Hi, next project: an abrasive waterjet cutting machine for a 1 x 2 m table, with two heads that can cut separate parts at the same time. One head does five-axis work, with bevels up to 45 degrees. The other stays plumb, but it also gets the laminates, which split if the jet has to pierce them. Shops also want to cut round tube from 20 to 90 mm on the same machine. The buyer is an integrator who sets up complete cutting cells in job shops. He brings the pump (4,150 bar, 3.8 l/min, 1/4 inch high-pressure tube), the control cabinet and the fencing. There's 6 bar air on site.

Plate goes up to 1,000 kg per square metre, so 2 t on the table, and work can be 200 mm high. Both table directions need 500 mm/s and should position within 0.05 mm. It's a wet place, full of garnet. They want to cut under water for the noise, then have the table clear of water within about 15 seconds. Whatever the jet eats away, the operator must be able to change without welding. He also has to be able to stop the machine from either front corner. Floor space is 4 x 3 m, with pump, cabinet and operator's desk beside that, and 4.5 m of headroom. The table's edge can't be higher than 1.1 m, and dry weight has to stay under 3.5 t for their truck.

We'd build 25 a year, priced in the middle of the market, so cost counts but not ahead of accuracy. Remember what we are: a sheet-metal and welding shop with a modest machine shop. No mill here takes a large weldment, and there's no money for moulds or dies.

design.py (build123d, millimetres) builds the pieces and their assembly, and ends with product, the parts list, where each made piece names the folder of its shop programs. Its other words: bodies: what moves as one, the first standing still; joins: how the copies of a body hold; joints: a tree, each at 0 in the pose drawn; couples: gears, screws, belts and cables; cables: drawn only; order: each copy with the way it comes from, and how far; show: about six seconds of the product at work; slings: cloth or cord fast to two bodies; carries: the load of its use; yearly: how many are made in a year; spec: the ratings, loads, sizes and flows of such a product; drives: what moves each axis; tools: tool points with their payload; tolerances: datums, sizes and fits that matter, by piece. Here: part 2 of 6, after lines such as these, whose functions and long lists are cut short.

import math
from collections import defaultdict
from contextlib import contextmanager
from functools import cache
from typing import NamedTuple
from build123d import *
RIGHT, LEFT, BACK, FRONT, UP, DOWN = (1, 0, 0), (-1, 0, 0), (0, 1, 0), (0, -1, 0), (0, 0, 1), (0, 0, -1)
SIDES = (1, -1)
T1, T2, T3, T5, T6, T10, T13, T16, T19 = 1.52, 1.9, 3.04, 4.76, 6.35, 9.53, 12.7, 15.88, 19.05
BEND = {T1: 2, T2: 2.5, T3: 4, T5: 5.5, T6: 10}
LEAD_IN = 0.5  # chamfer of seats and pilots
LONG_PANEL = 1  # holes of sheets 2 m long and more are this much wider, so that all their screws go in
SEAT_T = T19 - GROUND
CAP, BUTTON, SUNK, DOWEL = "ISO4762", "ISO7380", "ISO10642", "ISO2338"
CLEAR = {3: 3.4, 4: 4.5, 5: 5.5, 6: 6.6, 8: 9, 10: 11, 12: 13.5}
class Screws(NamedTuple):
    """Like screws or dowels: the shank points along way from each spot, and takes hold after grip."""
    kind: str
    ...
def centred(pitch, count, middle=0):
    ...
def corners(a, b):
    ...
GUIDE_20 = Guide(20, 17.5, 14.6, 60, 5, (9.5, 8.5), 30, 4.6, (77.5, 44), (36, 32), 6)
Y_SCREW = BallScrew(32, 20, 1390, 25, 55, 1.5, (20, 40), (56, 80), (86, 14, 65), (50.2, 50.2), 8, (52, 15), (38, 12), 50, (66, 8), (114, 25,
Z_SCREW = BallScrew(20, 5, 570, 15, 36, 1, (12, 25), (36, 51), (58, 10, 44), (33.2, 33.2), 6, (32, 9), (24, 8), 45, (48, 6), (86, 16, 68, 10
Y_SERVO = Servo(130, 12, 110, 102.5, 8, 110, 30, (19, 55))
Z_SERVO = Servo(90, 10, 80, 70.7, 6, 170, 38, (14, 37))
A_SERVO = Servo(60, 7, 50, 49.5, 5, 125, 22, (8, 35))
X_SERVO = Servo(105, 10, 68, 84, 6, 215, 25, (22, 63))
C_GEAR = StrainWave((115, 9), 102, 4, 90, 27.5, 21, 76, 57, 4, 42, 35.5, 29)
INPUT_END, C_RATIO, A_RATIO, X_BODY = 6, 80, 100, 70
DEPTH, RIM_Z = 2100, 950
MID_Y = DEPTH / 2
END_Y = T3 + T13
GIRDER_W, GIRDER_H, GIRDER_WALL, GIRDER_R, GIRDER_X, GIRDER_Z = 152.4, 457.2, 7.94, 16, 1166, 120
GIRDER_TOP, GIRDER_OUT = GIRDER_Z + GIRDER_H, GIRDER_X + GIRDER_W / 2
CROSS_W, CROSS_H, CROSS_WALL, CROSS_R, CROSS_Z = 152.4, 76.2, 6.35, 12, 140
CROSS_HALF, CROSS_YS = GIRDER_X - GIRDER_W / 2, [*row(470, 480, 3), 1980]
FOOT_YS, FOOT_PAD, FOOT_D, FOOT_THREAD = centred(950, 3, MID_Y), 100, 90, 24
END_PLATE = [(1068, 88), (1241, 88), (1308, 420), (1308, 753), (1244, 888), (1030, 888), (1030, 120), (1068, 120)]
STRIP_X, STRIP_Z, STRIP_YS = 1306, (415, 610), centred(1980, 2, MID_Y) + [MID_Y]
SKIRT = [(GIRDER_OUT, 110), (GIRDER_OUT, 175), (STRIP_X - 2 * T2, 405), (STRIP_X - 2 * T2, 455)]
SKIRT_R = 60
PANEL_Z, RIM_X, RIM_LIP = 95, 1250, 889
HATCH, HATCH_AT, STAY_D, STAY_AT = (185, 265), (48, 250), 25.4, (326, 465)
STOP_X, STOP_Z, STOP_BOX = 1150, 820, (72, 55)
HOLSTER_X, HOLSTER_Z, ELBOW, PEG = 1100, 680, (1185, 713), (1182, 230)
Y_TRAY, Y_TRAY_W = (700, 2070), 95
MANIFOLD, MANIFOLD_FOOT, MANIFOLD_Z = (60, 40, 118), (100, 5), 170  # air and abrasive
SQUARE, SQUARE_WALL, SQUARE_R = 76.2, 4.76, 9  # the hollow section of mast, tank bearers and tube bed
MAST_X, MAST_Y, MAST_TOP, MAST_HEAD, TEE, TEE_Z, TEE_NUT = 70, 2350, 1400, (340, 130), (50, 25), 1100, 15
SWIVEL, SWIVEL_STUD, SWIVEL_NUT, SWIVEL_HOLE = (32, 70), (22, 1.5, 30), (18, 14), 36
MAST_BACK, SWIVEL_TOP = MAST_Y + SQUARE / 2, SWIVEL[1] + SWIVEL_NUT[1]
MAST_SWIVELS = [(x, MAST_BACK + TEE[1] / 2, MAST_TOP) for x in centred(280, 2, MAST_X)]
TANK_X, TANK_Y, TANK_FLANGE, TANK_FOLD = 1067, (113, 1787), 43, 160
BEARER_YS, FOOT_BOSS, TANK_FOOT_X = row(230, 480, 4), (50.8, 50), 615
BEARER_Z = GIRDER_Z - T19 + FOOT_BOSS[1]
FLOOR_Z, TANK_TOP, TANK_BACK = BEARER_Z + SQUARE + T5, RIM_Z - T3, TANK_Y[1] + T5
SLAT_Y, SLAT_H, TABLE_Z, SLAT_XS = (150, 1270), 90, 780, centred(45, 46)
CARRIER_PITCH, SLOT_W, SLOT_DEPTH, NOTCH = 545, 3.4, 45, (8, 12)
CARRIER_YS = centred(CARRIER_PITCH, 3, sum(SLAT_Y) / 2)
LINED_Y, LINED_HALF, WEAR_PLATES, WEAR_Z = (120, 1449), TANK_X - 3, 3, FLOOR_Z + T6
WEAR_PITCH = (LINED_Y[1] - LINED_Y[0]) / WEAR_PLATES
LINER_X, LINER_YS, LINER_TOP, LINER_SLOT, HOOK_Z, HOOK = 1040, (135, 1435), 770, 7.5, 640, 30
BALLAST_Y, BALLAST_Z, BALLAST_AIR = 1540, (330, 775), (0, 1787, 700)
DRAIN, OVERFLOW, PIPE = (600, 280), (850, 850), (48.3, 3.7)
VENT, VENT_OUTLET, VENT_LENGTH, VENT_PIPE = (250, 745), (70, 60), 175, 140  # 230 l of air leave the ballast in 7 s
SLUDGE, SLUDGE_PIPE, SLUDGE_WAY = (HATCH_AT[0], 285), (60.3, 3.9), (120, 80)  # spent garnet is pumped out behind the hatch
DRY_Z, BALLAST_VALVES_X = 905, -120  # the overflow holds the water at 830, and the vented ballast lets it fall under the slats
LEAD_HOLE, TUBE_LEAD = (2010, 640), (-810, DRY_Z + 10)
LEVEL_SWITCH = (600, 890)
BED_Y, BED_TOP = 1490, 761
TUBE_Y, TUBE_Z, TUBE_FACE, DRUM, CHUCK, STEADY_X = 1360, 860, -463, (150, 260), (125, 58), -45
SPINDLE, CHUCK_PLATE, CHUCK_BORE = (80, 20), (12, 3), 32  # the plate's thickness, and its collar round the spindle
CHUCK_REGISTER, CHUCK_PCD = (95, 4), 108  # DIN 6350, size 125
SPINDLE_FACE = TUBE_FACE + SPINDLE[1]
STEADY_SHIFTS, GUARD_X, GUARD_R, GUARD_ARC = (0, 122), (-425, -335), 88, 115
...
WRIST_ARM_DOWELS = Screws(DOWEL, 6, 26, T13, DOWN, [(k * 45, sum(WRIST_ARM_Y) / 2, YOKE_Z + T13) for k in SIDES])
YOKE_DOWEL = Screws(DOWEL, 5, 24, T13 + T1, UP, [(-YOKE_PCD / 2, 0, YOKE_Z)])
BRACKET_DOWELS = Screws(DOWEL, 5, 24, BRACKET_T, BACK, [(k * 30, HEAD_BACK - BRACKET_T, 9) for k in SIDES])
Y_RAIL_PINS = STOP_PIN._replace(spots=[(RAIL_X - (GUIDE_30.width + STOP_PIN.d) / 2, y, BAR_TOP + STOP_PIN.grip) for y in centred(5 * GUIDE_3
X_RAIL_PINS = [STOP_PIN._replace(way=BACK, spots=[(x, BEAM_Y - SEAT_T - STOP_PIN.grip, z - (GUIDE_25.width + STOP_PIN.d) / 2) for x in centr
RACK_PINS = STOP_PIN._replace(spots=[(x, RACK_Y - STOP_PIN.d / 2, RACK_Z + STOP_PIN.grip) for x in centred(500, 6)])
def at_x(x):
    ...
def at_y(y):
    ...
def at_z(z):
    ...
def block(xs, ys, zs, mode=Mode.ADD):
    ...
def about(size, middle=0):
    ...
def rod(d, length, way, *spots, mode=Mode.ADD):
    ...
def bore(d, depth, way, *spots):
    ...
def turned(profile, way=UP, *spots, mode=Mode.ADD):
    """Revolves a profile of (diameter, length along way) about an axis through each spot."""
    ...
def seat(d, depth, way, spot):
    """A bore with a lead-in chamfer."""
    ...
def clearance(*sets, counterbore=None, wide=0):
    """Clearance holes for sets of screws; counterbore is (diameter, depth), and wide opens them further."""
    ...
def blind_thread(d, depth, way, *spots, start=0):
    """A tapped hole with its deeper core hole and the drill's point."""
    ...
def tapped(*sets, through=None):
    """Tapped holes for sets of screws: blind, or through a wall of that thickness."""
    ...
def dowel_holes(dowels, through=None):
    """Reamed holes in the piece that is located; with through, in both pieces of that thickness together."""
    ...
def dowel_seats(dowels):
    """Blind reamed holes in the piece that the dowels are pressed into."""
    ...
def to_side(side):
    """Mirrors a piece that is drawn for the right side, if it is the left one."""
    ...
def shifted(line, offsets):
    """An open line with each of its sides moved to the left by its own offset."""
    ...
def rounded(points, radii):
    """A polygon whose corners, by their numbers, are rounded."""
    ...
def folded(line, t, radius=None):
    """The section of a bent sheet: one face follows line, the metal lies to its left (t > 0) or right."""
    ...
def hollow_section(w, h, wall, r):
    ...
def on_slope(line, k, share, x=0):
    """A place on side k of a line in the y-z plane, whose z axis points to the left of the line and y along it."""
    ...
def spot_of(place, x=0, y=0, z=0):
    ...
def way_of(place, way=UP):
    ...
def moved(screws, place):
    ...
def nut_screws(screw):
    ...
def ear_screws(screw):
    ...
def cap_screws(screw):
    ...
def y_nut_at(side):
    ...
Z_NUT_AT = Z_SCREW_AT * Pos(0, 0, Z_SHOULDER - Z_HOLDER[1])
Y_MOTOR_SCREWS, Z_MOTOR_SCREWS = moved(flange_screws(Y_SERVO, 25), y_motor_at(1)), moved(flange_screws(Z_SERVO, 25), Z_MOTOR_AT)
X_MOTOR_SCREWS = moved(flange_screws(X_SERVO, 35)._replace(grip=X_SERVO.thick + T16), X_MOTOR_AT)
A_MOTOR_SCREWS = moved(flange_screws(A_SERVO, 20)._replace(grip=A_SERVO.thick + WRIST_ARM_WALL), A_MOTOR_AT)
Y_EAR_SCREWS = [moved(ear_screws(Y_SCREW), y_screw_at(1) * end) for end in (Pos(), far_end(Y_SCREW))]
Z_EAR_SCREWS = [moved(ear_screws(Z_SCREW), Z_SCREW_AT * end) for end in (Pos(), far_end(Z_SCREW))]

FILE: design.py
FRAME_MANIFOLD_AT, BEAM_MANIFOLD_AT = Pos(0, CROSS_YS[-1], CROSS_Z + CROSS_H), Plane((0, BEAM_Y + BEAM_W, MANIFOLD_Z), x_dir=LEFT, z_dir=BACK).location
TEE_AT = Plane((MAST_X, MAST_BACK, TEE_Z), x_dir=LEFT, z_dir=BACK).location
FRAME_MANIFOLD_SCREWS = moved(MANIFOLD_SCREWS, FRAME_MANIFOLD_AT)
EARTH_SCREW = Screws(CAP, 5, 10, 1, DOWN, [(0, 0, 1)])
TANK_EARTH_AT, BEAM_EARTH_AT = (Plane(spot, x_dir=RIGHT, z_dir=BACK).location for spot in ((-620, TANK_BACK, DRY_Z), (150, BEAM_Y + BEAM_W, 200)))
TANK_EARTH_SCREW, WRIST_EARTH_AT, YOKE_EARTH_AT = EARTH_SCREW._replace(length=6), Pos(-45, -215, C_Z + T19), Pos(0, 90, YOKE_Z) * Rot(180, 0, 0)
BALLAST_VALVES_AT = Plane((BALLAST_VALVES_X, TANK_BACK, DRY_Z), x_dir=LEFT, z_dir=BACK).location * Pos(-VALVES_AT[0], -VALVES_AT[1], -DECK_Z - T16)
BALLAST_VALVES_SCREWS = moved(VALVES_SCREWS._replace(length=20), BALLAST_VALVES_AT)
POST_DOWELS, LEG_DOWELS = moved(BRACKET_DOWELS, Pos(0, FLAT_Y, FLAT_Z)), moved(BEAM_DOWELS, BRIDGE)
HOOD_GLAND_AT = on_slope(HOOD, 3, GLAND_AT) * Pos(0, 0, T2)
HOOD_LEADS_AT = on_slope(HOOD, 2, 0.5, 70) * Pos(0, 0, T2)
WRIST_GLAND_AT, COVER_GLAND_AT = Pos(0, -215, WRIST_TOP + WRIST_WALL), Pos(-16, -190, COVER_Z[2] + T1)
COVER_LEADS_AT, SLIDE_SWIVELS = Pos(33, -246, COVER_Z[2] + T1), [(x, y, z + POST / 2) for x, y, z in LINE_POSTS]
LEG_HATCH, LEG_HATCH_AT = (94, 150), on_slope(LEG[1::-1], 0, 0.46, LEG_WALL_MID)
LEG_HATCH_SCREWS = moved(Screws(BUTTON, 4, 8, T1, DOWN, [(u, v, T1) for u, v in corners(LEG_HATCH[0] - 16, LEG_HATCH[1] - 16)]), LEG_HATCH_AT)
SCREEN_AT, KEYBOARD_AT = on_slope(CONSOLE_FRONT, 2, 0.5), on_slope(CONSOLE_FRONT, 1, 0.5)
SCREEN, KEYBOARD = (390, 290), (390, 150)  # a 15 inch touch screen and the key panel
SCREEN_SCREWS, KEYBOARD_SCREWS = (Screws(BUTTON, 3, 10, 6, DOWN, [(u, v, 6) for u, v in corners(w - 16, h - 16)]) for w, h in (SCREEN, KEYBOARD))
DOOR_AT = on_slope(CONSOLE_REAR, 2, 0.5)
DOOR_SCREWS = Screws(BUTTON, 4, 8, T2, DOWN, [(u, v, T2) for u, v in corners(CONSOLE_DOOR[0] - 20, CONSOLE_DOOR[1] - 20)])
CRADLE_SCREWS = Screws(CAP, 8, 16, T6, UP, [(u, CONSOLE_MID + v, CRADLE_Z[0]) for u, v in corners(190, 170)])


# Base frame
def make_girder():
    with BuildPart() as girder:
        with BuildSketch(at_y(END_Y)):
            with Locations((GIRDER_X, GIRDER_Z + GIRDER_H / 2)):
                hollow_section(GIRDER_W, GIRDER_H, GIRDER_WALL, GIRDER_R)
        extrude(amount=DEPTH - 2 * END_Y, dir=BACK)
        bore(FOOT_THREAD + 1, GIRDER_WALL, UP, *[(GIRDER_X, y, GIRDER_Z) for y in FOOT_YS])
        tapped(SKIRT_SCREWS, through=GIRDER_WALL)
    return girder.part


def make_cross_member(rear=False):
    with BuildPart() as member:
        with BuildSketch(at_x(-CROSS_HALF)):
            hollow_section(CROSS_W, CROSS_H, CROSS_WALL, CROSS_R)
        extrude(amount=2 * CROSS_HALF)
        bore(8.5, CROSS_WALL, UP, (0, 0, -CROSS_H / 2))  # vent
        if rear:
            tapped(*[moved(screws, Pos(0, -CROSS_YS[-1], -CROSS_Z - CROSS_H / 2)) for screws in (BOX_SCREWS, FRAME_EARTH_SCREW, FRAME_MANIFOLD_SCREWS)], through=CROSS_WALL)
    return member.part


def make_rear_member():
    return make_cross_member(rear=True)


def make_outrigger():
    start, end = CROSS_YS[-1] + CROSS_W / 2, MAST_Y - SQUARE / 2
    with BuildPart() as outrigger:
        with BuildSketch(at_y(start)):
            with Locations((MAST_X, CROSS_Z + SQUARE / 2)):
                hollow_section(SQUARE, SQUARE, SQUARE_WALL, SQUARE_R)
        extrude(amount=end - start, dir=BACK)
        bore(8.5, SQUARE_WALL, UP, (MAST_X, (start + end) / 2, CROSS_Z))  # vent
    return outrigger.part


def make_mast():
    with BuildPart() as mast:
        with BuildSketch(at_z(CROSS_Z)):
            with Locations((MAST_X, MAST_Y)):
                hollow_section(SQUARE, SQUARE, SQUARE_WALL, SQUARE_R)
        extrude(amount=MAST_TOP - T13 - CROSS_Z)
        tapped(moved(TEE_SCREWS, TEE_AT), through=SQUARE_WALL)
    return mast.part


def make_mast_head():
    with BuildPart() as head:
        with BuildSketch(at_z(MAST_TOP)):
            with Locations((MAST_X, MAST_Y + 18)):
                RectangleRounded(*MAST_HEAD, 15)
        extrude(amount=-T13)
        bore(SWIVEL_STUD[0], T13, DOWN, *MAST_SWIVELS)  # M22 x 1.5
    return head.part


def make_boss(size, thread):
    with BuildPart() as boss:
        rod(*size, UP, (0, 0, 0))
        bore(thread, size[1], UP, (0, 0, 0))
    return boss.part


def make_damper_boss():  # M25 x 1.5
    return make_boss(DAMPER_BOSS, DAMPER_STUD[0])


def make_foot_boss():
    return make_boss(FOOT_BOSS, FOOT_THREAD)


def make_foot_pad():
    with BuildPart() as pad:
        with BuildSketch():
            RectangleRounded(FOOT_PAD, FOOT_PAD, 10)
        extrude(amount=T19)
        bore(FOOT_THREAD, T19, UP, (0, 0, 0))
    return pad.part


def make_end_plate(front=True):
    with BuildPart() as plate:
        with BuildSketch(at_y(T3)):
            Polygon(*END_PLATE, align=None)
        extrude(amount=T13, dir=BACK)
        clearance(Y_END_SCREWS[0])
        bore(12, T13, BACK, (ELBOW[0], T3, ELBOW[1]))  # M12 x 1 for the hose elbow
        if front:
            tapped(FRONT_PANEL_SCREWS, STOP_SCREWS, HOLSTER_SCREWS, through=T13)
            bore(14, T13, BACK, (STOP_X, T3, STOP_Z))  # the stop button's lead
            bore(8, T13, BACK, (PEG[0], T3, PEG[1]))
    return plate.part


def make_front_end_plate():
    return make_end_plate()


def make_rear_end_plate():
    return make_end_plate(front=False)


def make_strip_bracket():
    inner, lap = STRIP_X - T2, SKIRT[-1]
    with BuildPart() as bracket:
        with BuildSketch(at_y(MID_Y - T13 / 2)):
            Polygon((GIRDER_OUT, 420), (lap[0], 420), (lap[0], lap[1] + 2), (inner, lap[1] + 2), (inner, 575), (GIRDER_OUT + 15, 575), (GIRDER_OUT, 555), align=None)
        extrude(amount=T13, dir=BACK)
        tapped(STRIP_SCREWS, LAP_SCREWS)
    return bracket.part


def make_rail_bar(side):
    with BuildPart() as bar:
        block((side * BAR_IN, side * BAR_OUT), BAR_Y, (GIRDER_TOP, BAR_TOP))
        bore(SWITCH_D, BAR_W, (-side, 0, 0), *[(side * BAR_OUT, y, Y_SWITCH_Z) for y in Y_SWITCH_YS])  # M18 x 1
        tapped(*[screws.on(side) for screws in (Y_RAIL_SCREWS, Y_PLATE_SCREWS, *Y_EAR_SCREWS)])
        dowel_seats(Y_PLATE_DOWELS.on(side))
        dowel_seats(Y_RAIL_PINS.on(side))
    return bar.part


def make_right_rail_bar():
    return make_rail_bar(1)


def make_left_rail_bar():
    return make_rail_bar(-1)


def make_front_panel():
    with BuildPart() as panel:
        with BuildSketch(at_x(0)):
            add(folded([(28, PANEL_Z), (0, PANEL_Z), (0, RIM_Z), (TANK_Y[0] - 5, RIM_Z)], -T3))
        extrude(amount=TANK_X - 0.5, both=True)
        with BuildSketch(at_y(0)):
            with Locations(HATCH_AT):
                RectangleRounded(HATCH[0] - 44, HATCH[1] - 44, 10)
        extrude(amount=T3, dir=BACK, mode=Mode.SUBTRACT)
        clearance(*FRONT_PANEL_SCREWS.both(), FRONT_RIM_SCREWS, STAY_SCREWS, wide=LONG_PANEL)
        tapped(HATCH_SCREWS, through=T3)
    return panel.part


def make_front_hatch():
    with BuildPart() as hatch:
        with BuildSketch(at_y(0)):
            with Locations(HATCH_AT):
                RectangleRounded(*HATCH, 8)
        extrude(amount=T2, dir=FRONT)
        clearance(HATCH_SCREWS)
    return hatch.part


def make_panel_stay():
    with BuildPart() as stay:
        rod(STAY_D, TANK_Y[0] - T5 - T3, BACK, (STAY_AT[0], T3, STAY_AT[1]))
        tapped(STAY_SCREWS._replace(spots=STAY_SCREWS.spots[:1]))
    return stay.part


def make_rim_cover():
    corner = BEND[T3] + T3 + 2  # relief where the lips meet
    with BuildPart() as cover:
        with BuildSketch(at_y(corner)):
            add(folded([(TANK_X, RIM_Z), (RIM_X, RIM_Z), (RIM_X, RIM_LIP)], -T3))
        extrude(amount=DEPTH - 2 * corner, dir=BACK)
        with BuildSketch(at_x(TANK_X)):
            add(folded([(0, RIM_LIP), (0, RIM_Z), (DEPTH, RIM_Z), (DEPTH, RIM_LIP)], -T3))
        extrude(amount=RIM_X - corner - TANK_X)
        clearance(RIM_SCREWS, wide=LONG_PANEL)
    return cover.part


def make_side_strip():
    with BuildPart() as strip:
        block((STRIP_X - T2, STRIP_X), (END_Y + 1, DEPTH - END_Y - 1), STRIP_Z)
        clearance(STRIP_SCREWS, LAP_SCREWS, wide=LONG_PANEL)
    return strip.part


def make_side_skirt():
    with BuildPart() as skirt:
        with BuildSketch(at_y(END_Y + 1)):
            add(folded(SKIRT, -T2, SKIRT_R))
        extrude(amount=DEPTH - 2 * END_Y - 2, dir=BACK)
        clearance(SKIRT_SCREWS, LAP_SCREWS, wide=LONG_PANEL)
    return skirt.part


def make_y_tray():
    with BuildPart() as tray:
        with BuildSketch(at_y(Y_TRAY[0])):
            add(folded([(-STRIP_X, 460), (-STRIP_X, 380), (-STRIP_X - Y_TRAY_W, 380), (-STRIP_X - Y_TRAY_W, 410)], -T2))
        extrude(amount=Y_TRAY[1] - Y_TRAY[0], dir=BACK)
        clearance(TRAY_SCREWS)
    return tray.part


def make_holster():
    front = T3 - 62
    with BuildPart() as holster:
        block(about(46, HOLSTER_X), (T3 - 6, T3), (HOLSTER_Z - 10, HOLSTER_Z + 56))
        block(about(46, HOLSTER_X), (front, T3), (HOLSTER_Z - 10, HOLSTER_Z + 30))
        fillet(holster.edges().filter_by(Axis.Z).group_by(Axis.Y)[0], 10)
        bore(25, 40, UP, (HOLSTER_X, front + 22, HOLSTER_Z - 10))
        block(about(14, HOLSTER_X), (front, front + 22), (HOLSTER_Z - 10, HOLSTER_Z + 30), Mode.SUBTRACT)
        clearance(HOLSTER_SCREWS)
    return holster.part


# Tank and table
def make_tank_front():
    y = TANK_Y[0]
    with BuildPart() as wall:
        with BuildSketch(at_x(0)):
            add(folded([(y - TANK_FLANGE, TANK_TOP), (y, TANK_TOP), (y, FLOOR_Z), (y + TANK_FOLD, FLOOR_Z)], -T5))
        extrude(amount=TANK_X, both=True)
        bore(SLUDGE_PIPE[0] - 2 * SLUDGE_PIPE[1], T5, FRONT, (SLUDGE[0], y, SLUDGE[1]))
        tapped(FRONT_RIM_SCREWS, through=T5)
    return wall.part


def make_tank_rear():
    y = TANK_Y[1]
    with BuildPart() as wall:
        with BuildSketch(at_x(0)):
            add(folded([(y + TANK_FLANGE, TANK_TOP), (y, TANK_TOP), (y, FLOOR_Z), (y - TANK_FOLD, FLOOR_Z)], T5))
        extrude(amount=TANK_X, both=True)
        bore(PIPE[0] - 2 * PIPE[1], T5, BACK, *[(x, y, z) for x, z in (DRAIN, OVERFLOW, VENT)])
        bore(12, T5, BACK, BALLAST_AIR)  # M12 x 1
        bore(GROMMETS[0], T5, BACK, (TUBE_LEAD[0], y, TUBE_LEAD[1]))  # the tube axis's lead
        tapped(BALLAST_VALVES_SCREWS, moved(TANK_EARTH_SCREW, TANK_EARTH_AT), through=T5)
    return wall.part


def make_tank_floor():
    with BuildPart() as floor:
        block((-TANK_X, TANK_X), (TANK_Y[0] + TANK_FOLD, TANK_Y[1] - TANK_FOLD), (FLOOR_Z - T5, FLOOR_Z))
    return floor.part


def make_tank_bearer():
    with BuildPart() as bearer:
        with BuildSketch(at_x(0)):
            with Locations((0, BEARER_Z + SQUARE / 2)):
                hollow_section(SQUARE, SQUARE, SQUARE_WALL, SQUARE_R)
        extrude(amount=TANK_X, both=True)
        bore(FOOT_THREAD + 1, SQUARE_WALL, UP, *[(side * TANK_FOOT_X, 0, BEARER_Z) for side in SIDES])
    return bearer.part


def make_tank_side(side):
    with BuildPart() as wall:
        with BuildSketch(at_y(END_Y + 4)):
            add(folded([(side * (TANK_X + TANK_FLANGE), TANK_TOP), (side * TANK_X, TANK_TOP), (side * TANK_X, FLOOR_Z - T5)], side * T5))
        extrude(amount=DEPTH - 2 * END_Y - 8, dir=BACK)
        tapped(RIM_SCREWS.on(side), through=T5)
        bore(GROMMETS[2], T5, (side, 0, 0), (side * TANK_X, *LEAD_HOLE))
        if side < 0:
            bore(12, T5, LEFT, (-TANK_X, *LEVEL_SWITCH))  # M12 x 1
    return wall.part


def make_right_tank_side():
    return make_tank_side(1)


def make_left_tank_side():
    return make_tank_side(-1)


def make_ballast_chamber():  # open below: air drives its water out and raises the level
    with BuildPart() as chamber:
        with BuildSketch(at_x(0)):
            add(folded([(BALLAST_Y, BALLAST_Z[0]), (BALLAST_Y, BALLAST_Z[1]), (TANK_Y[1], BALLAST_Z[1])], -T5))
        extrude(amount=TANK_X, both=True)
    return chamber.part


def make_pipe(length):  # 1 1/2 inch pipe
    with BuildPart() as pipe:
        rod(PIPE[0], length, UP, (0, 0, 0))
        bore(PIPE[0] - 2 * PIPE[1], length, UP, (0, 0, 0))
    return pipe.part


def make_overflow_pipe():
    return make_pipe(90)


def make_vent_pipe():  # it ends above the water
    return make_pipe(VENT_PIPE)


def cross_outline(top):
    """A plate that stands across the tank; its ears pass through the side liners' slots and hook over them."""
    inner, outer = about(LINER_SLOT, LINER_X)
    side = [(inner, WEAR_Z), (inner, HOOK_Z), (outer, HOOK_Z), (outer, HOOK_Z - HOOK), (LINED_HALF, HOOK_Z - HOOK), (LINED_HALF, top)]
    Polygon(*side, *[(-x, z) for x, z in side[::-1]], align=None)


def make_slat_carrier():
    seat_z = TABLE_Z - SLAT_H + NOTCH[1]
    with BuildPart() as carrier:
        with BuildSketch(at_y(0)):
            cross_outline(seat_z + SLOT_DEPTH)
            with Locations(*[(x, WEAR_Z) for x in centred(TANK_FOOT_X / 1.5, 5)]):
                RectangleRounded(330, 2 * (seat_z - 110 - WEAR_Z), 40, mode=Mode.SUBTRACT)
            with Locations(*[(x, seat_z) for x in SLAT_XS]):
                Rectangle(SLOT_W, SLOT_DEPTH, align=(Align.CENTER, Align.MIN), mode=Mode.SUBTRACT)
        extrude(amount=T6 / 2, both=True)
    return carrier.part


def make_end_liner():
    with BuildPart() as liner:
        with BuildSketch(at_y(0)):
            cross_outline(LINER_TOP)
            with Locations((SLUDGE[0], WEAR_Z)):
                RectangleRounded(SLUDGE_WAY[0], 2 * SLUDGE_WAY[1], 20, mode=Mode.SUBTRACT)
        extrude(amount=T6 / 2, both=True)
    return liner.part


def make_side_liner():
    with BuildPart() as liner:
        block(about(T6), LINED_Y, (WEAR_Z, LINER_TOP))
        for y in (*LINER_YS, *CARRIER_YS):
            block(about(T6), about(LINER_SLOT, y), (HOOK_Z - 5, LINER_TOP), Mode.SUBTRACT)
    return liner.part


def make_slat():
    with BuildPart() as slat:
        Box(T3, SLAT_Y[1] - SLAT_Y[0], SLAT_H, align=(Align.CENTER, Align.CENTER, Align.MAX))
        for y in centred(CARRIER_PITCH, 3):  # notches ride on the carriers
            block(about(T3), about(NOTCH[0], y), (-SLAT_H, NOTCH[1] - SLAT_H), Mode.SUBTRACT)
    return slat.part


def make_wear_plate():
    with BuildPart() as plate:
        with BuildSketch():
            RectangleRounded(2 * LINED_HALF, WEAR_PITCH - 0.5, 10)
        extrude(amount=T6)
    return plate.part


def make_tube_bed():
    with BuildPart() as bed:
        with BuildSketch(at_x(0)):
            with Locations((BED_Y, BED_TOP - SQUARE / 2)):
                hollow_section(SQUARE, SQUARE, SQUARE_WALL, SQUARE_R)
        extrude(amount=TANK_X, both=True)
        tapped(*BED_SCREWS, GUARD_SCREWS, through=SQUARE_WALL)
    return bed.part


def make_bed_bracket(x, outline, screws):
    """An upright plate at x with a foot that is bent onto the bed."""
    with BuildPart() as bracket:
        with BuildSketch(at_y(BED_Y - SQUARE / 2)):
            add(folded([(x - 65, BED_TOP), (x + T6, BED_TOP), (x + T6, BED_TOP + 50)], T6))
        extrude(amount=SQUARE, dir=BACK)
        with BuildSketch(at_x(x)):
            add(outline)
        extrude(amount=T6)
        clearance(screws)
    return bracket.part


def make_drum_bracket():
    r, rear = DRUM[0] / 2, BED_Y + SQUARE / 2
    outline = rounded([(rear, TUBE_Z - r), (rear, TUBE_Z - 20), (TUBE_Y + 50, TUBE_Z + r), (TUBE_Y - r, TUBE_Z + r), (TUBE_Y - r, TUBE_Z - r)], {2: 50, 3: 70, 4: 70})
    with BuildPart() as bracket:
        add(make_bed_bracket(TUBE_FACE, outline, BED_SCREWS[0]))
        bore(90, T6, RIGHT, (TUBE_FACE, TUBE_Y, TUBE_Z))
        clearance(DRUM_SCREWS)
    return bracket.part


# Each steady's rollers swing on arms, one on each face of the bracket, so that they pass each other for tubes of 20 to 90; a screw clamps each; they are drawn set for 88.9
ROLLER_ARM, ROLLER_PIVOT, ROLLER_ANGLE, FORK = (48, 24), (62, -20), 46.4, (48, 75, 67)
ROLLER_ARM_SCREWS = [Screws(CAP, 8, 16, T6, (k, 0, 0), [(STEADY_X + T6 * (k < 0), TUBE_Y + k * ROLLER_PIVOT[0], TUBE_Z + ROLLER_PIVOT[1])]) for k in SIDES]
ROLLER_ARMS = [Plane(Vector(screw.spots[0]) + Vector(screw.way) * T6, x_dir=(0, -k * math.cos(math.radians(ROLLER_ANGLE)), -math.sin(math.radians(ROLLER_ANGLE))), z_dir=screw.way).location
               for k, screw in zip(SIDES, ROLLER_ARM_SCREWS)]


def make_roller_arm():
    length, width = ROLLER_ARM
    with BuildPart() as arm:
        with BuildSketch():
            with Locations((length / 2, 0)):
                SlotCenterToCenter(length, width)
        extrude(amount=T13)
        bore(8, T13, UP, (0, 0, 0), (length, 0, 0))
    return arm.part


def make_steady_bracket():
    low, rear = TUBE_Z - DRUM[0] / 2, BED_Y + SQUARE / 2
    inner, outer, top = FORK
    fork = [(TUBE_Y + u, TUBE_Z + v) for u, v in ((outer, top), (inner, top), (inner, -20), (0, -60), (-inner, -20), (-inner, top), (-outer, top))]
    outline = rounded([(rear, low), (rear, low + 35), (TUBE_Y + outer, low + 50), *fork, (TUBE_Y - outer, low)], {6: 15, 10: 15})
    with BuildPart() as bracket:
        add(make_bed_bracket(STEADY_X, outline, BED_SCREWS[1]))
        clearance(*ROLLER_ARM_SCREWS)
        with BuildSketch(at_x(STEADY_X)):
            with Locations(*[(y, z - STEADY_BAR_DROP / 2) for _, y, z in STEADY_BAR_SCREWS.spots]):
                SlotCenterToCenter(STEADY_BAR_DROP, CLEAR[STEADY_BAR_SCREWS.d], rotation=90)
        extrude(amount=T6, mode=Mode.SUBTRACT)
    return bracket.part


def make_steady_bar():  # it closes the fork, and its screw keeps the tube down on the rollers
    width, height = STEADY_BAR
    with BuildPart() as bar:
        block((STEADY_X - width, STEADY_X), about(2 * FORK[1], TUBE_Y), (STEADY_BAR_Z, STEADY_BAR_Z + height))
        bore(KNOB[2], height, UP, (STEADY_X - width / 2, TUBE_Y, STEADY_BAR_Z))
        tapped(STEADY_BAR_SCREWS)
    return bar.part


def make_chuck_plate():  # centred on the tube axis' spindle, with the spigot and bolt circle of a 125 chuck to DIN 6350
    (d, _), (thick, collar), c = CHUCK, CHUCK_PLATE, LEAD_IN
    pilot, spigot, top = SPINDLE[0] + 0.03, CHUCK_REGISTER[0] - 0.03, thick + CHUCK_REGISTER[1] - 0.5
    with BuildPart() as plate:
        turned([(CHUCK_BORE, 0), (pilot, 0), (pilot, c - collar), (pilot + 2 * c, -collar), (d, -collar), (d, thick), (spigot, thick), (spigot, top - c), (spigot - 2 * c, top), (CHUCK_BORE, top)],
               RIGHT, (SPINDLE_FACE, TUBE_Y, TUBE_Z))
        clearance(CHUCK_PLATE_SCREWS, counterbore=(14, top - CHUCK_PLATE_SCREWS.grip))
        tapped(CHUCK_SCREWS, through=thick + collar)
    return plate.part


def make_chuck_guard():
    """A hood, rolled about the tube's axis, on a leg that is bent onto the bed."""
    leg, end = TUBE_Y + GUARD_R, math.radians(GUARD_ARC)
    with BuildPart() as guard:
        with BuildSketch(at_x(GUARD_X[0])):
            add(folded([(BED_Y + 25, BED_TOP), (leg, BED_TOP), (leg, TUBE_Z)], -T2))
            with BuildLine():
                inside, outside = (CenterArc((TUBE_Y, TUBE_Z), r, 0, GUARD_ARC) for r in (GUARD_R, GUARD_R + T2))
                tail = Vector(-math.sin(end), math.cos(end)) * 30
                Polyline(inside @ 1, inside @ 1 + tail, outside @ 1 + tail, outside @ 1)
                Line(inside @ 0, outside @ 0)
            make_face()
        extrude(amount=GUARD_X[1] - GUARD_X[0], dir=RIGHT)
        clearance(GUARD_SCREWS)
    return guard.part


# Blocks and holders of the ball screws
def make_bearing_block(screw):
    (width, shoulder), (span, thick) = screw.block, screw.ears[:2]
    depth = 2 * screw.bearing[1] - 0.15  # the pair stands proud, so that the cap clamps its outer rings
    half, foot = width / 2, screw.height - thick
    side = [(span / 2, screw.height), (span / 2, foot), (half, foot), (half, -half)]
    with BuildPart() as housing:
        with BuildSketch(at_z(-depth)):
            Polygon(*side, *[(-x, y) for x, y in side[::-1]], align=None)
        extrude(amount=depth + shoulder, dir=UP)
        seat(screw.bearing[0], depth, UP, (0, 0, -depth))
        bore(screw.bearing[0] - 6, shoulder, UP, (0, 0, 0))
        clearance(ear_screws(screw))
        tapped(cap_screws(screw))
    return housing.part


def make_y_bearing_block():
    return make_bearing_block(Y_SCREW)


def make_z_bearing_block():
    return make_bearing_block(Z_SCREW)


def make_bearing_cap(screw):
    with BuildPart() as cap:
        with BuildSketch(at_z(-2 * screw.bearing[1])):
            RectangleRounded(screw.block[0], screw.block[0], 4)
            Circle(screw.bearing[0] / 2 - 2.5, mode=Mode.SUBTRACT)
        extrude(amount=screw.cap[0], dir=DOWN)
        clearance(cap_screws(screw))
    return cap.part


def make_y_bearing_cap():
    return make_bearing_cap(Y_SCREW)


def make_z_bearing_cap():
    return make_bearing_cap(Z_SCREW)

def make_y_nut_holder():
    with BuildPart() as holder:
        block(about(Y_HOLDER[2], Y_SCREW_X), Y_HOLDER[:2], (Y_SCREW_Z - 45, Y_SADDLE_Z))
        seat(Y_SCREW.nut[0], Y_HOLDER[1] - Y_HOLDER[0], FRONT, (Y_SCREW_X, Y_HOLDER[1], Y_SCREW_Z))
        tapped(moved(nut_screws(Y_SCREW), y_nut_at(1)), Y_HOLDER_SCREWS)
    return holder.part


def make_z_nut_holder():
    with BuildPart() as holder:
        block(about(Z_HOLDER[2]), (SLIDE_FACE + SLIDE_WEB, -20), Z_HOLDER[:2])
        seat(Z_SCREW.nut[0], Z_HOLDER[1] - Z_HOLDER[0], DOWN, (0, -Z_SCREW.height, Z_HOLDER[1]))
        tapped(moved(nut_screws(Z_SCREW), Z_NUT_AT), Z_HOLDER_SCREWS)
    return holder.part


def make_y_motor_plate():  # the saddle passes over it
    y = BAR_Y[1]
    with BuildPart() as plate:
        block((1102, 1271), (y, y + T19), (579, 725))
        seat(Y_SERVO.pilot, T19, FRONT, (Y_SCREW_X, y + T19, Y_SCREW_Z))
        clearance(Y_PLATE_SCREWS)
        dowel_holes(Y_PLATE_DOWELS)
        tapped(Y_MOTOR_SCREWS, through=T19)
    return plate.part


# Legs of the bridge
def make_y_saddle(side):
    with BuildPart() as saddle:
        block((side * 1095, side * LEG_X[0]), (Y_CAR[0] + T6, Y_CAR[1] - T6), (Y_SADDLE_Z, Y_SADDLE_TOP))
        clearance(Y_BLOCK_SCREWS.on(side), Y_HOLDER_SCREWS.on(side))
    return saddle.part


def make_right_y_saddle():
    return make_y_saddle(1)


def make_left_y_saddle():
    return make_y_saddle(-1)


def make_y_flange():
    (inner, _), (outer, low) = Y_COVER[0], Y_COVER[-1]
    with BuildPart() as flange:
        with BuildSketch(at_y(Y_CAR[0])):
            Polygon(*Y_COVER, (outer - Y_FOLD, low), (outer - Y_FOLD, Y_SADDLE_Z), (inner, Y_SADDLE_Z), align=None)
        extrude(amount=T6, dir=BACK)
        clearance(Y_FLANGE_SCREWS[0])
    return flange.part


Y_APRONS = [(Y_CAR[0] + T6, LEG[1][0]), (LEG[3][0], Y_CAR[1] - T6)]


def make_y_apron(ys):
    with BuildPart() as apron:
        with BuildSketch(at_y(ys[0])):
            add(folded(Y_COVER[1:], -T3))
        extrude(amount=ys[1] - ys[0], dir=BACK)
    return apron.part


def make_front_apron():
    return make_y_apron(Y_APRONS[0])


def make_rear_apron():
    return make_y_apron(Y_APRONS[1])


def make_leg_rib():
    z = Y_SADDLE_TOP
    with BuildPart() as rib:
        with BuildSketch(at_y(0)):
            Polygon((1110, z), (LEG_X[0], z), (LEG_X[0], z + 105), (LEG_X[0] - 25, z + 105), (1110, z + 15), align=None)
        extrude(amount=T10, dir=BACK)
    return rib.part


def leg_outline():
    return rounded(LEG, {1: BEND[T6] + T6, 4: BEND[T6]})


def leg_flank():
    return folded(LEG_FLANK, -T6)


def make_leg_inner_plate():
    with BuildPart() as plate:
        with BuildSketch(at_x(LEG_X[0])):
            add(leg_outline())
        extrude(amount=T13)
        block(LEG_X, Y_CAR, (LEG_Z, LEG_KNEE), Mode.SUBTRACT)  # room for the screw's blocks
    return plate.part


def make_leg_outer_plate(side):
    with BuildPart() as plate:
        with BuildSketch(at_y(LEG[2][0])):
            add(leg_flank())
        extrude(amount=LEG[5][0] - LEG[2][0], dir=BACK)
        with BuildSketch(at_x(LEG_X[0])):
            add(leg_outline())
            with Locations(LEG_COVER_AT):
                RectangleRounded(LEG_COVER[0] - 65, LEG_COVER[1] - 56, 20, mode=Mode.SUBTRACT)
        extrude(amount=LEG_X[1] - LEG_X[0], mode=Mode.INTERSECT)
        tapped(LEG_COVER_SCREWS, through=T6)
        to_side(side)
    return plate.part


def make_leg_wall(line):
    """A wall between the leg's two plates; its foot follows the inside of the flank."""
    inner, (top, knee, foot) = LEG_X[0] + T13, shifted(LEG_FLANK, [-T6] * 2)
    with BuildPart() as wall:
        with BuildSketch(at_x(inner)):
            add(folded(line, T6))
        extrude(amount=top.X - inner)
        with BuildSketch(at_y(Y_CAR[0])):
            add(rounded([top, knee, foot, (inner, foot.Y), (inner, top.Y)], {1: BEND[T6]}))
        extrude(amount=LEG_PLATE_END - Y_CAR[0], dir=BACK, mode=Mode.INTERSECT)
    return wall.part


def make_leg_front(side):
    with BuildPart() as wall:
        add(make_leg_wall(LEG[:3]))
        with BuildSketch(Plane(LEG_HATCH_AT)):
            RectangleRounded(LEG_HATCH[0] - 34, LEG_HATCH[1] - 34, 10)
        extrude(amount=-T6, mode=Mode.SUBTRACT)
        tapped(LEG_HATCH_SCREWS, through=T6)
        to_side(side)
    return wall.part


def make_leg_hatch():
    with BuildPart() as hatch:
        with BuildSketch():
            RectangleRounded(*LEG_HATCH, 4)
        extrude(amount=T1)
        clearance(moved(LEG_HATCH_SCREWS, LEG_HATCH_AT.inverse()))
    return hatch.part


def make_leg_rear(side):
    top = Vector(LEG[5]) + (Vector(LEG[4]) - Vector(LEG[5])).normalized() * 4
    with BuildPart() as wall:
        add(make_leg_wall([*LEG[3:5], (top.X, top.Y)]))
        to_side(side)
    return wall.part


def make_right_leg_outer_plate():
    return make_leg_outer_plate(1)


def make_left_leg_outer_plate():
    return make_leg_outer_plate(-1)


def make_right_leg_front():
    return make_leg_front(1)


def make_left_leg_front():
    return make_leg_front(-1)


def make_right_leg_rear():
    return make_leg_rear(1)


def make_left_leg_rear():
    return make_leg_rear(-1)


def make_leg_top():
    with BuildPart() as plate:
        block(about(LEG_PLATE_W, LEG_MID), (LEG[0][0], LEG_PLATE_END), (LEG_TOP, LEG_TOP + SEAT_T))
        tapped(moved(BEAM_SCREWS, BRIDGE), through=SEAT_T)
        dowel_holes(LEG_DOWELS, 2 * SEAT_T)
    return plate.part


def make_leg_cover():
    with BuildPart() as cover:
        with BuildSketch(at_x(LEG_X[1])):
            with Locations(LEG_COVER_AT):
                RectangleRounded(*LEG_COVER, 4)
        extrude(amount=T1)
        clearance(LEG_COVER_SCREWS)
    return cover.part


# Beam and lamp arm
def make_beam():
    with BuildPart() as beam:
        with BuildSketch(at_x(0)):
            with Locations((BEAM_Y + BEAM_W / 2, BEAM_H / 2)):
                hollow_section(BEAM_W, BEAM_H, BEAM_WALL, BEAM_R)
        extrude(amount=BEAM_HALF, both=True)
        tapped(X_TRAY_SCREWS, *TRAY_END_SCREWS.both(), BRIDGE_BOX_SCREWS, moved(MANIFOLD_SCREWS, BEAM_MANIFOLD_AT), moved(EARTH_SCREW, BEAM_EARTH_AT), through=BEAM_WALL)
        tapped(WAY_FLOOR_SCREWS[0], *WAY_FLOOR_SCREWS[1].both(), through=BEAM_WALL)
    return beam.part


def make_rail_pad():
    with BuildPart() as pad:
        block(about(X_RAIL_LENGTH), (BEAM_Y - SEAT_T, BEAM_Y), about(PAD_W, X_RAIL_ZS[0]))
        tapped(X_RAIL_SCREWS[0])
        dowel_seats(X_RAIL_PINS[0])
    return pad.part


def make_rack_pad():
    with BuildPart() as pad:
        block(about(RACK_LENGTH), about(PAD_W, RACK_Y + 9), (BEAM_H, RACK_Z))
        tapped(RACK_SCREWS)
        dowel_seats(RACK_PINS)
    return pad.part


def make_right_beam_foot():
    with BuildPart() as foot:
        block(about(LEG_PLATE_W, LEG_MID), (40, WAY_FLOOR[-1][0]), (-SEAT_T, 0))
        clearance(BEAM_SCREWS)
        dowel_holes(BEAM_DOWELS)
    return foot.part


TRUNK_HOLE, CHAIN_TOP, CHAIN_BEND = (-1360, 400), 600, (800, 500)


def make_left_beam_foot():  # it reaches back and out to carry the lamp arm
    (outer, inner), (left, right), (front, back), waist = about(LEG_PLATE_W, -LEG_MID), about(ARM_BASE[0] + 12, ARM_X), about(ARM_BASE[1] + 12, ARM_HOLE[1]), WAY_FLOOR[-1][0] + 5
    with BuildPart() as foot:
        with BuildSketch():
            Polygon((inner, 40), (inner, waist), (right, back), (left, back), (left, front), (outer, waist), (outer, 40), align=None)
        extrude(amount=SEAT_T, dir=DOWN)
        clearance(BEAM_SCREWS.other_side())
        dowel_holes(BEAM_DOWELS.other_side())
        tapped(ARM_SCREWS, through=SEAT_T)
        bore(70, T19, DOWN, (*TRUNK_HOLE, 0))
        bore(40, T19, DOWN, (*ARM_HOLE, 0))
    return foot.part


def make_x_stop_plate():
    with BuildPart() as plate:
        block((X_STOP, X_STOP + T13), (112, 197), (BEAM_H, 405))
        bore(8, T13, RIGHT, (X_STOP, *X_BUFFER))
        bore(SWITCH_D, T13, RIGHT, (X_STOP, *X_SWITCH))  # M18 x 1
    return plate.part


def make_beam_end(x, t):
    with BuildPart() as plate:
        with BuildSketch(at_x(x)):
            Polygon((X_COVER[0][0], -4), *X_COVER[1:-1], (X_COVER[-1][0], -4), align=None)
        extrude(amount=t)
        clearance(X_END_SCREWS)
    return plate.part


def make_beam_cap():
    return make_beam_end(BEAM_HALF, T6)


def make_beam_end_cover():
    return make_beam_end(BEAM_HALF + T6, T2)


def make_way_floor(xs, screws):
    with BuildPart() as floor:
        with BuildSketch(at_x(xs[0])):
            add(folded(WAY_FLOOR, -T2))
        extrude(amount=xs[1] - xs[0], dir=RIGHT)
        clearance(screws, wide=LONG_PANEL)
    return floor.part


def make_middle_way_floor():
    return make_way_floor(about(2 * WAY_FLOOR_XS[0]), WAY_FLOOR_SCREWS[0])


def make_end_way_floor():
    return make_way_floor(WAY_FLOOR_XS[1:], WAY_FLOOR_SCREWS[1])


def make_chain_tray(length, width, x, *screws):
    y, z = BEAM_Y + BEAM_W, X_TRAY[2]
    with BuildPart() as tray:
        with BuildSketch(at_x(x)):
            add(folded([(y, z + 75), (y, z), (y + width, z), (y + width, z + 35)], T2))
        extrude(amount=length / 2, both=True)
        clearance(*screws, wide=LONG_PANEL)
    return tray.part


def make_x_tray():
    return make_chain_tray(*X_TRAY[:2], 0, X_TRAY_SCREWS, BRIDGE_BOX_SCREWS)


def make_x_tray_end():
    return make_chain_tray(*X_TRAY_END, TRAY_END_SCREWS)


ARM_OUTER = [(ARM_REAR, T13), (ARM_REAR, ARM_TOP), (ARM_TIP, ARM_TOP)]
ARM_INNER = [(ARM_REAR - ARM_DEPTH, T13), (ARM_REAR - ARM_DEPTH, ARM_TOP - ARM_DEPTH), (ARM_TIP, ARM_TOP - ARM_DEPTH)]
LAMP_AT = (ARM_X, ARM_TIP + 30, ARM_TOP - ARM_DEPTH)


def make_arm_side():
    with BuildPart() as side:
        with BuildSketch(at_x(0)):
            add(rounded(ARM_OUTER + ARM_INNER[::-1], {1: ARM_R, 4: ARM_R - ARM_DEPTH}))
        extrude(amount=T3)
    return side.part


def make_arm_back():
    with BuildPart() as strip:
        with BuildSketch(at_x(ARM_X)):
            add(folded(ARM_OUTER, T3, ARM_R - T3))
        extrude(amount=ARM_W / 2 - T3, both=True)
    return strip.part


def make_arm_belly():
    with BuildPart() as strip:
        with BuildSketch(at_x(ARM_X)):
            add(folded(ARM_INNER, -T3, ARM_R - ARM_DEPTH))
        extrude(amount=ARM_W / 2 - T3, both=True)
        bore(13, T3, UP, LAMP_AT)
    return strip.part


def make_arm_tip():
    with BuildPart() as tip:
        block(about(ARM_W, ARM_X), (ARM_TIP - T3, ARM_TIP), (ARM_TOP - ARM_DEPTH, ARM_TOP))
        clearance(ARM_TIP_SCREWS)
    return tip.part


def make_tip_bar():
    with BuildPart() as bar:
        block(about(ARM_W - 2 * T3, ARM_X), (ARM_TIP, ARM_TIP + TIP_BAR), (ARM_TOP - T3 - TIP_BAR, ARM_TOP - T3))
        tapped(ARM_TIP_SCREWS, through=TIP_BAR)
    return bar.part


def make_arm_base():
    with BuildPart() as base:
        block(about(ARM_BASE[0], ARM_X), about(ARM_BASE[1], ARM_HOLE[1]), (0, T13))
        bore(40, T13, UP, (*ARM_HOLE, 0))
        clearance(ARM_SCREWS)
    return base.part


# Carriage
def make_saddle():
    with BuildPart() as saddle:
        block(about(SADDLE_W), (0, SADDLE_T), (0, SADDLE_H))
        clearance(X_BLOCK_SCREWS, DECK_SCREWS, counterbore=(11, 7))
        tapped(*Z_RAIL_SCREWS.both(), *Z_EAR_SCREWS, *CHEEK_SADDLE_SCREWS.both(), TOP_SCREWS, SOLE_SCREWS)
        dowel_holes(DECK_DOWELS)
        dowel_seats(TOP_DOWELS)
    return saddle.part


def make_motor_deck():
    with BuildPart() as deck:
        block(about(SADDLE_W), (SADDLE_T, DECK_END), (DECK_Z, DECK_Z + T16))
        seat(X_SERVO.pilot + MESH_SLACK, T16, DOWN, (0, PINION_Y, DECK_Z + T16))
        bore(CLEAR[X_SERVO.bolt] + MESH_SLACK, X_MOTOR_SCREWS.grip, DOWN, *X_MOTOR_SCREWS.spots)
        bore(8, T16, UP, (FELT_X, PINION_Y, DECK_Z))
        tapped(VALVES_SCREWS, DECK_EARTH_SCREW, through=T16)
        tapped(DECK_SCREWS, CARRIAGE_BOX_SCREWS, *CHEEK_DECK_SCREWS.both())
        dowel_seats(DECK_DOWELS)
        blind_thread(3, 8, DOWN, *[(x, y, DECK_Z + T16) for x, y, _ in BOARD_SCREWS.spots])
    return deck.part


def make_x_nut_plate():
    with BuildPart() as plate:
        with BuildSketch(at_z(DECK_Z)):
            with Locations((0, PINION_Y)):
                RectangleRounded(X_SERVO.flange, X_SERVO.flange, 6)
                Circle(X_SERVO.pilot / 2, mode=Mode.SUBTRACT)
        extrude(amount=T6, dir=DOWN)
        tapped(X_MOTOR_SCREWS, through=T6)
    return plate.part


def make_cheek(side):
    with BuildPart() as cheek:
        with BuildSketch(at_x(side * HALF)):
            add(rounded(CHEEK, {10: 15, 11: 8}))
        extrude(amount=T6, dir=(side, 0, 0))
        clearance(*[screws.on(side) for screws in (CHEEK_SADDLE_SCREWS, CHEEK_DECK_SCREWS, CHEEK_TIE_SCREWS, X_FRAME_SCREWS)])
        clearance(STOP_POST_SCREWS["carriage"] if side > 0 else TARGET_SCREW)
        if side > 0:
            bore(SWITCH_D, T6, RIGHT, (HALF, *NEAR_SWITCH))  # M18 x 1
    return cheek.part


def make_right_cheek():
    return make_cheek(1)


def make_left_cheek():
    return make_cheek(-1)


def make_tie_bar():
    y, z = TIES[0]
    with BuildPart() as bar:
        block(about(SADDLE_W), (y - TIE, y), about(TIE, z))
        tapped(*CHEEK_TIE_SCREWS.both())
        tapped(HOOD_SCREWS, through=TIE)
    return bar.part


def make_carriage_hood():
    with BuildPart() as hood:
        with BuildSketch(at_x(0)):
            add(folded(HOOD, T2))
        extrude(amount=HALF - 0.5, both=True)
        clearance(HOOD_SCREWS)
        for place, d in ((HOOD_GLAND_AT, GLAND_D + 0.5), (HOOD_LEADS_AT, GROMMETS[1])):
            bore(d, T2, way_of(place, DOWN), spot_of(place))
    return hood.part


def make_top_plate():
    with BuildPart() as plate:
        block(about(SADDLE_W), (Z_FRONT, HOOD[0][0]), (SADDLE_H, TOP_Z))
        seat(Z_SERVO.pilot, T19, DOWN, (0, -Z_SCREW.height, TOP_Z))
        clearance(TOP_SCREWS, STOP_POST_SCREWS["upper"])
        dowel_holes(TOP_DOWELS)
        tapped(Z_MOTOR_SCREWS, through=T19)
        tapped(HOOD_SCREWS, *EAR_SCREWS[3].both())
    return plate.part


def make_sole_plate():
    with BuildPart() as plate:
        block(about(SADDLE_W), (Z_FRONT, SADDLE_T), (-T13, 0))
        clearance(SOLE_SCREWS, STOP_POST_SCREWS["lower"])
        tapped(*EAR_SCREWS[0].both())
    return plate.part


def make_stop_post(length):  # it carries a buffer, or is a switch's target
    with BuildPart() as post:
        rod(STOP_POST_D, length, UP, (0, 0, 0))
        if length > 50:
            blind_thread(8, 16, UP, (0, 0, 0))
            blind_thread(8, 16, DOWN, (0, 0, length))
        else:
            bore(8, length, UP, (0, 0, 0))
    return post.part


def make_lower_stop_post():
    return make_stop_post(STOP_POSTS["lower"])


def make_long_stop_post():  # it stops the flat head at the slats
    return make_stop_post(STOP_POSTS["long"])


def make_upper_stop_post():
    return make_stop_post(STOP_POSTS["upper"])


def make_carriage_stop_post():
    return make_stop_post(STOP_POSTS["carriage"])


def make_carriage_board():
    with BuildPart() as board:
        Box(*BOARD, align=(Align.CENTER, Align.CENTER, Align.MIN))
        bore(3.2, BOARD[2], UP, *[(u, v, 0) for u, v in BOARD_HOLES])
    return board.part


def make_z_slide():
    web = SLIDE_FACE + SLIDE_WEB
    with BuildPart() as slide:
        block(about(SADDLE_W), (SLIDE_FACE, web), SLIDE_Z)
        for side in SIDES:
            block([side * x for x in SLIDE_LEGS], (web, -GUIDE_20.top), SLIDE_Z)
        clearance(Z_BLOCK_SCREWS, counterbore=(9.5, 50))
        clearance(Z_HOLDER_SCREWS, counterbore=(11, 7))
        tapped(TOOL_SCREWS, *SIDE_COVER_SCREWS.both(), *EAR_SCREWS[1].both(), *EAR_SCREWS[2].both())
        dowel_seats(TOOL_DOWELS)
    return slide.part


def make_slide_side_cover():
    with BuildPart() as cover:
        block((HALF, HALF + T1), (SLIDE_FACE, -4), (SLIDE_Z[0] + EAR + 1, SLIDE_Z[1] - EAR - 1))
        clearance(SIDE_COVER_SCREWS)
    return cover.part


# Wrist bracket, on the left slide
def make_wrist_back():
    with BuildPart() as plate:
        block(about(2 * WRIST_HALF), (TOOL_FACE, SLIDE_FACE), (SLIDE_Z[0], WRIST_TOP))
        clearance(TOOL_SCREWS, WRIST_DECK_SCREWS, LINE_POST_SCREWS[0])
        dowel_holes(TOOL_DOWELS)
        dowel_holes(WRIST_DECK_DOWELS)
        tapped(*WRIST_CHEEK_SCREWS[0].both(), WRIST_HOOD_SCREWS[1], SLIDE_BOX_SCREWS[0])
    return plate.part


def make_wrist_deck():
    with BuildPart() as deck:
        block(about(2 * WRIST_HALF), (WRIST_NOSE, TOOL_FACE), (C_Z, C_Z + T19))
        fillet(deck.edges().filter_by(Axis.Z).group_by(Axis.Y)[0], 20)
        seat(C_GEAR.body, T19, UP, (0, C_Y, C_Z))
        tapped(*[moved(screws, Pos(0, C_Y, C_Z)) for screws in (C_GEAR_SCREWS, C_CASE_SCREWS)], through=T19)
        tapped(WRIST_DECK_SCREWS, *WRIST_CHEEK_SCREWS[1].both(), WRIST_HOOD_SCREWS[0], moved(EARTH_SCREW, WRIST_EARTH_AT))
        dowel_seats(WRIST_DECK_DOWELS)
    return deck.part


def make_wrist_cheek(side):
    with BuildPart() as cheek:
        with BuildSketch(at_x(side * WRIST_HALF)):
            add(rounded(WRIST_CHEEK, {4: 260}))
        extrude(amount=T10, dir=(side, 0, 0))
        clearance(*[screws.on(side) for screws in WRIST_CHEEK_SCREWS])
        if side < 0:
            tapped(POST_SCREWS, through=T10)
    return cheek.part


def make_right_wrist_cheek():
    return make_wrist_cheek(1)


def make_left_wrist_cheek():
    return make_wrist_cheek(-1)


def make_wrist_hood():
    half, nose = WRIST_HALF - 0.5, WRIST_NOSE - WRIST_WALL
    inner = [(p.X, p.Y) for p in shifted(WRIST_HOOD[:4], [-WRIST_WALL] * 3)]
    with BuildPart() as hood:
        for line, width, front, corner, mode in ((WRIST_HOOD[:4], half, nose, 23, Mode.ADD), (inner, half - WRIST_WALL, WRIST_NOSE, 20, Mode.SUBTRACT)):
            with BuildPart(mode=mode):
                with BuildSketch(at_x(0)):
                    add(rounded([*line, WRIST_HOOD[4]], {1: corner, 2: corner}))
                extrude(amount=width, both=True)
                with BuildSketch(at_z(C_Z)):
                    add(rounded([(-width, front), (width, front), (width, 0), (-width, 0)], {0: corner, 1: corner}))
                extrude(amount=300, dir=UP, mode=Mode.INTERSECT)
        with BuildSketch(at_z(C_Z)):  # only the nose reaches down over the deck
            add(rounded([(-WRIST_HALF, WRIST_NOSE), (WRIST_HALF, WRIST_NOSE), (WRIST_HALF, 0), (-WRIST_HALF, 0)], {0: 19.7, 1: 19.7}))
        extrude(amount=T19, dir=UP, mode=Mode.SUBTRACT)
        for side in SIDES:
            block((side * 50, side * 80), (nose, 0), (C_Z, C_Z + T19), Mode.SUBTRACT)
        block(about(200), (TOOL_FACE - 0.5, 0), (C_Z, WRIST_TOP), Mode.SUBTRACT)
        clearance(*WRIST_HOOD_SCREWS)
        bore(GLAND_D + 0.5, WRIST_WALL, DOWN, spot_of(WRIST_GLAND_AT))
        bore(SWIVEL_HOLE, WRIST_WALL, UP, (*SLIDE_SWIVELS[0][:2], WRIST_TOP))
        bore(16, 40, DOWN, (HOSE_HOLE_X, C_Y, WRIST_TOP + WRIST_WALL))  # the abrasive hose
    return hood.part


def make_hopper_post():
    with BuildPart() as post:
        block((-WRIST_HALF - T10 - POST, -WRIST_HALF - T10), about(POST, POST_Y), POST_Z)
        clearance(POST_SCREWS, HOPPER_SCREWS)
    return post.part


# C axis
def make_c_motor_case():
    pilot, stator, c = C_GEAR.body + 0.05, STATOR[0] + 0.04, LEAD_IN
    with BuildPart() as case:
        turned([(pilot + 2 * c, T19), (130, T19), (130, T19 + 8), (C_CASE, T19 + 8), (C_CASE, C_CASE_TOP), (stator + 2 * c, C_CASE_TOP), (stator, C_CASE_TOP - c),
                (stator, STATOR_Z), (stator - 3, STATOR_Z), (stator - 3, 30), (pilot, 30), (pilot, T19 + c)])
        clearance(C_CASE_SCREWS)
        tapped(C_CAP_REAR_SCREWS, SWIVEL_FOOT_SCREWS)
    return case.part


def make_c_rotor_hub():
    face, pilot, d, c = C_GEAR.depth + INPUT_END, C_GEAR.input + 0.03, ROTOR[1] - 0.04, LEAD_IN
    with BuildPart() as hub:
        turned([(pilot + 2 * c, face - 4), (55, face - 4), (55, STATOR_Z - 1), (d, STATOR_Z - 1), (d, 72 - c), (d - 2 * c, 72), (44, 72), (44, face + 6),
                (C_GEAR.bore, face + 6), (C_GEAR.bore, face), (pilot, face), (pilot, face - 4 + c)])
        clearance(C_HUB_SCREWS)
    return hub.part


def make_c_motor_cap():
    with BuildPart() as cap:
        rod(C_CASE + 4, T5, UP, (0, 0, C_CASE_TOP))
        bore(LINER[0] + 0.2, T5, UP, (0, 0, C_CASE_TOP))
        bore(C_GROMMET, T5, UP, (0, C_LEAD, C_CASE_TOP))  # motor and encoder leads
        clearance(C_CAP_SCREWS)
    return cap.part

def make_swivel_bracket():
    foot, face, top, half = C_CASE_TOP + T5, -C_SWIVEL[0] / 2, C_SWIVEL_Z + C_SWIVEL[1] - 14, SWIVEL_BRACKET_W / 2
    with BuildPart() as bracket:
        with BuildSketch(at_x(0)):
            add(folded([(face - 28, foot), (face, foot), (face, top)], T3))
        extrude(amount=half, both=True)
        with BuildSketch(at_y(0)):
            Polygon((-half, foot), (half, foot), (half, foot + 18), (-face, C_SWIVEL_Z), (-face, top), (face, top), (face, C_SWIVEL_Z), (-half, foot + 18), align=None)
        extrude(amount=C_CASE, dir=FRONT, mode=Mode.INTERSECT)
        clearance(SWIVEL_FOOT_SCREWS, C_SWIVEL_SCREWS)
    return bracket.part


def make_cable_liner():
    with BuildPart() as liner:
        rod(LINER[0], 112, DOWN, (0, 0, C_CASE_TOP + T5 + 3))
        bore(LINER[0] - 2 * LINER[1], 112, DOWN, (0, 0, C_CASE_TOP + T5 + 3))
    return liner.part


def make_turntable():
    face, pilot, c = -C_GEAR.face, C_GEAR.output + 0.03, LEAD_IN
    spigot, end = YOKE_SPIGOT[0] - 0.03, TURNTABLE_Z - YOKE_SPIGOT[1]
    with BuildPart() as table:
        turned([(36, face), (pilot, face), (pilot, face + 1.5 - c), (pilot + 2 * c, face + 1.5), (TURNTABLE - 2, face + 1.5), (TURNTABLE, face + 0.5), (TURNTABLE, TURNTABLE_Z),
                (spigot, TURNTABLE_Z), (spigot, end + c), (spigot - 2 * c, end), (WRIST_WAY, end), (WRIST_WAY, face - 11), (36, face - 11)])
        block(about(TUBE_SLOT), (-TURNTABLE / 2, 0), (end, TUBE_SLOT_Z), Mode.SUBTRACT)  # the bent pressure tube is laid in from below, and turns the swivel's spindle
        clearance(TURNTABLE_SCREWS)
        tapped(YOKE_SCREWS)
        dowel_seats(YOKE_DOWEL)
    return table.part


def make_coil_tray():
    with BuildPart() as tray:
        rod(COIL_TRAY, T1, DOWN, (0, 0, TURNTABLE_Z))
        bore(YOKE_SPIGOT[0] + 0.4, T1, DOWN, (0, 0, TURNTABLE_Z))
        bore(CLEAR[YOKE_DOWEL.d], YOKE_DOWEL.grip, UP, *YOKE_DOWEL.spots)
        clearance(YOKE_SCREWS)
    return tray.part


# Wrist arm and A axis
def make_wrist_yoke():
    with BuildPart() as yoke:
        with BuildSketch(at_z(YOKE_Z)):
            Circle(TURNTABLE / 2 + 2)
            Rectangle(WRIST_ARM_W + 8, WRIST_ARM_Y[1], align=(Align.CENTER, Align.MIN))
            with Locations((YOKE_LINE[0] / 2, YOKE_LINE[1])):
                SlotCenterToCenter(-YOKE_LINE[0], 34)
        extrude(amount=T13)
        seat(YOKE_SPIGOT[0], T13, DOWN, (0, 0, YOKE_Z + T13))
        dowel_holes(YOKE_DOWEL)
        bore(12, T13, UP, (*YOKE_LINE, YOKE_Z))  # M12 x 1 for the pressure line's gland
        clearance(YOKE_SCREWS, WRIST_ARM_SCREWS)
        dowel_holes(WRIST_ARM_DOWELS)
        tapped(moved(EARTH_SCREW, YOKE_EARTH_AT), through=T13)
    return yoke.part


def wrist_arm_outline():
    with Locations((0, -A_DROP)):
        Circle(WRIST_ARM_W / 2)
        Rectangle(WRIST_ARM_W, A_DROP + YOKE_Z, align=(Align.CENTER, Align.MIN))


def belt_room(mode=Mode.ADD):
    with Locations((0, (A_MOTOR_Z - A_DROP) / 2)):
        RectangleRounded(BELT_ROOM, A_MOTOR_Z + A_DROP + BELT_ROOM, BELT_ROOM_R, mode=mode)


def make_wrist_arm():
    front, back = WRIST_ARM_Y
    with BuildPart() as arm:
        with BuildSketch(at_y(front)):
            wrist_arm_outline()
        extrude(amount=back - front, dir=BACK)
        with BuildSketch(at_y(back)):
            belt_room()
        extrude(amount=back - front - WRIST_ARM_WALL, dir=FRONT, mode=Mode.SUBTRACT)
        seat(TILT_SPIGOT, WRIST_ARM_WALL, BACK, (0, front, -A_DROP))
        seat(A_SERVO.pilot + BELT_SLACK, WRIST_ARM_WALL, BACK, (0, front, A_MOTOR_Z))
        bore(CLEAR[A_SERVO.bolt] + BELT_SLACK, A_MOTOR_SCREWS.grip, BACK, *A_MOTOR_SCREWS.spots)
        tapped(TILT_SCREWS, WRIST_ARM_SCREWS, BELT_COVER_SCREWS, TUBE_CLAMP_SCREWS, *MOTOR_COVER_SCREWS.both())
        dowel_seats(WRIST_ARM_DOWELS)
    return arm.part
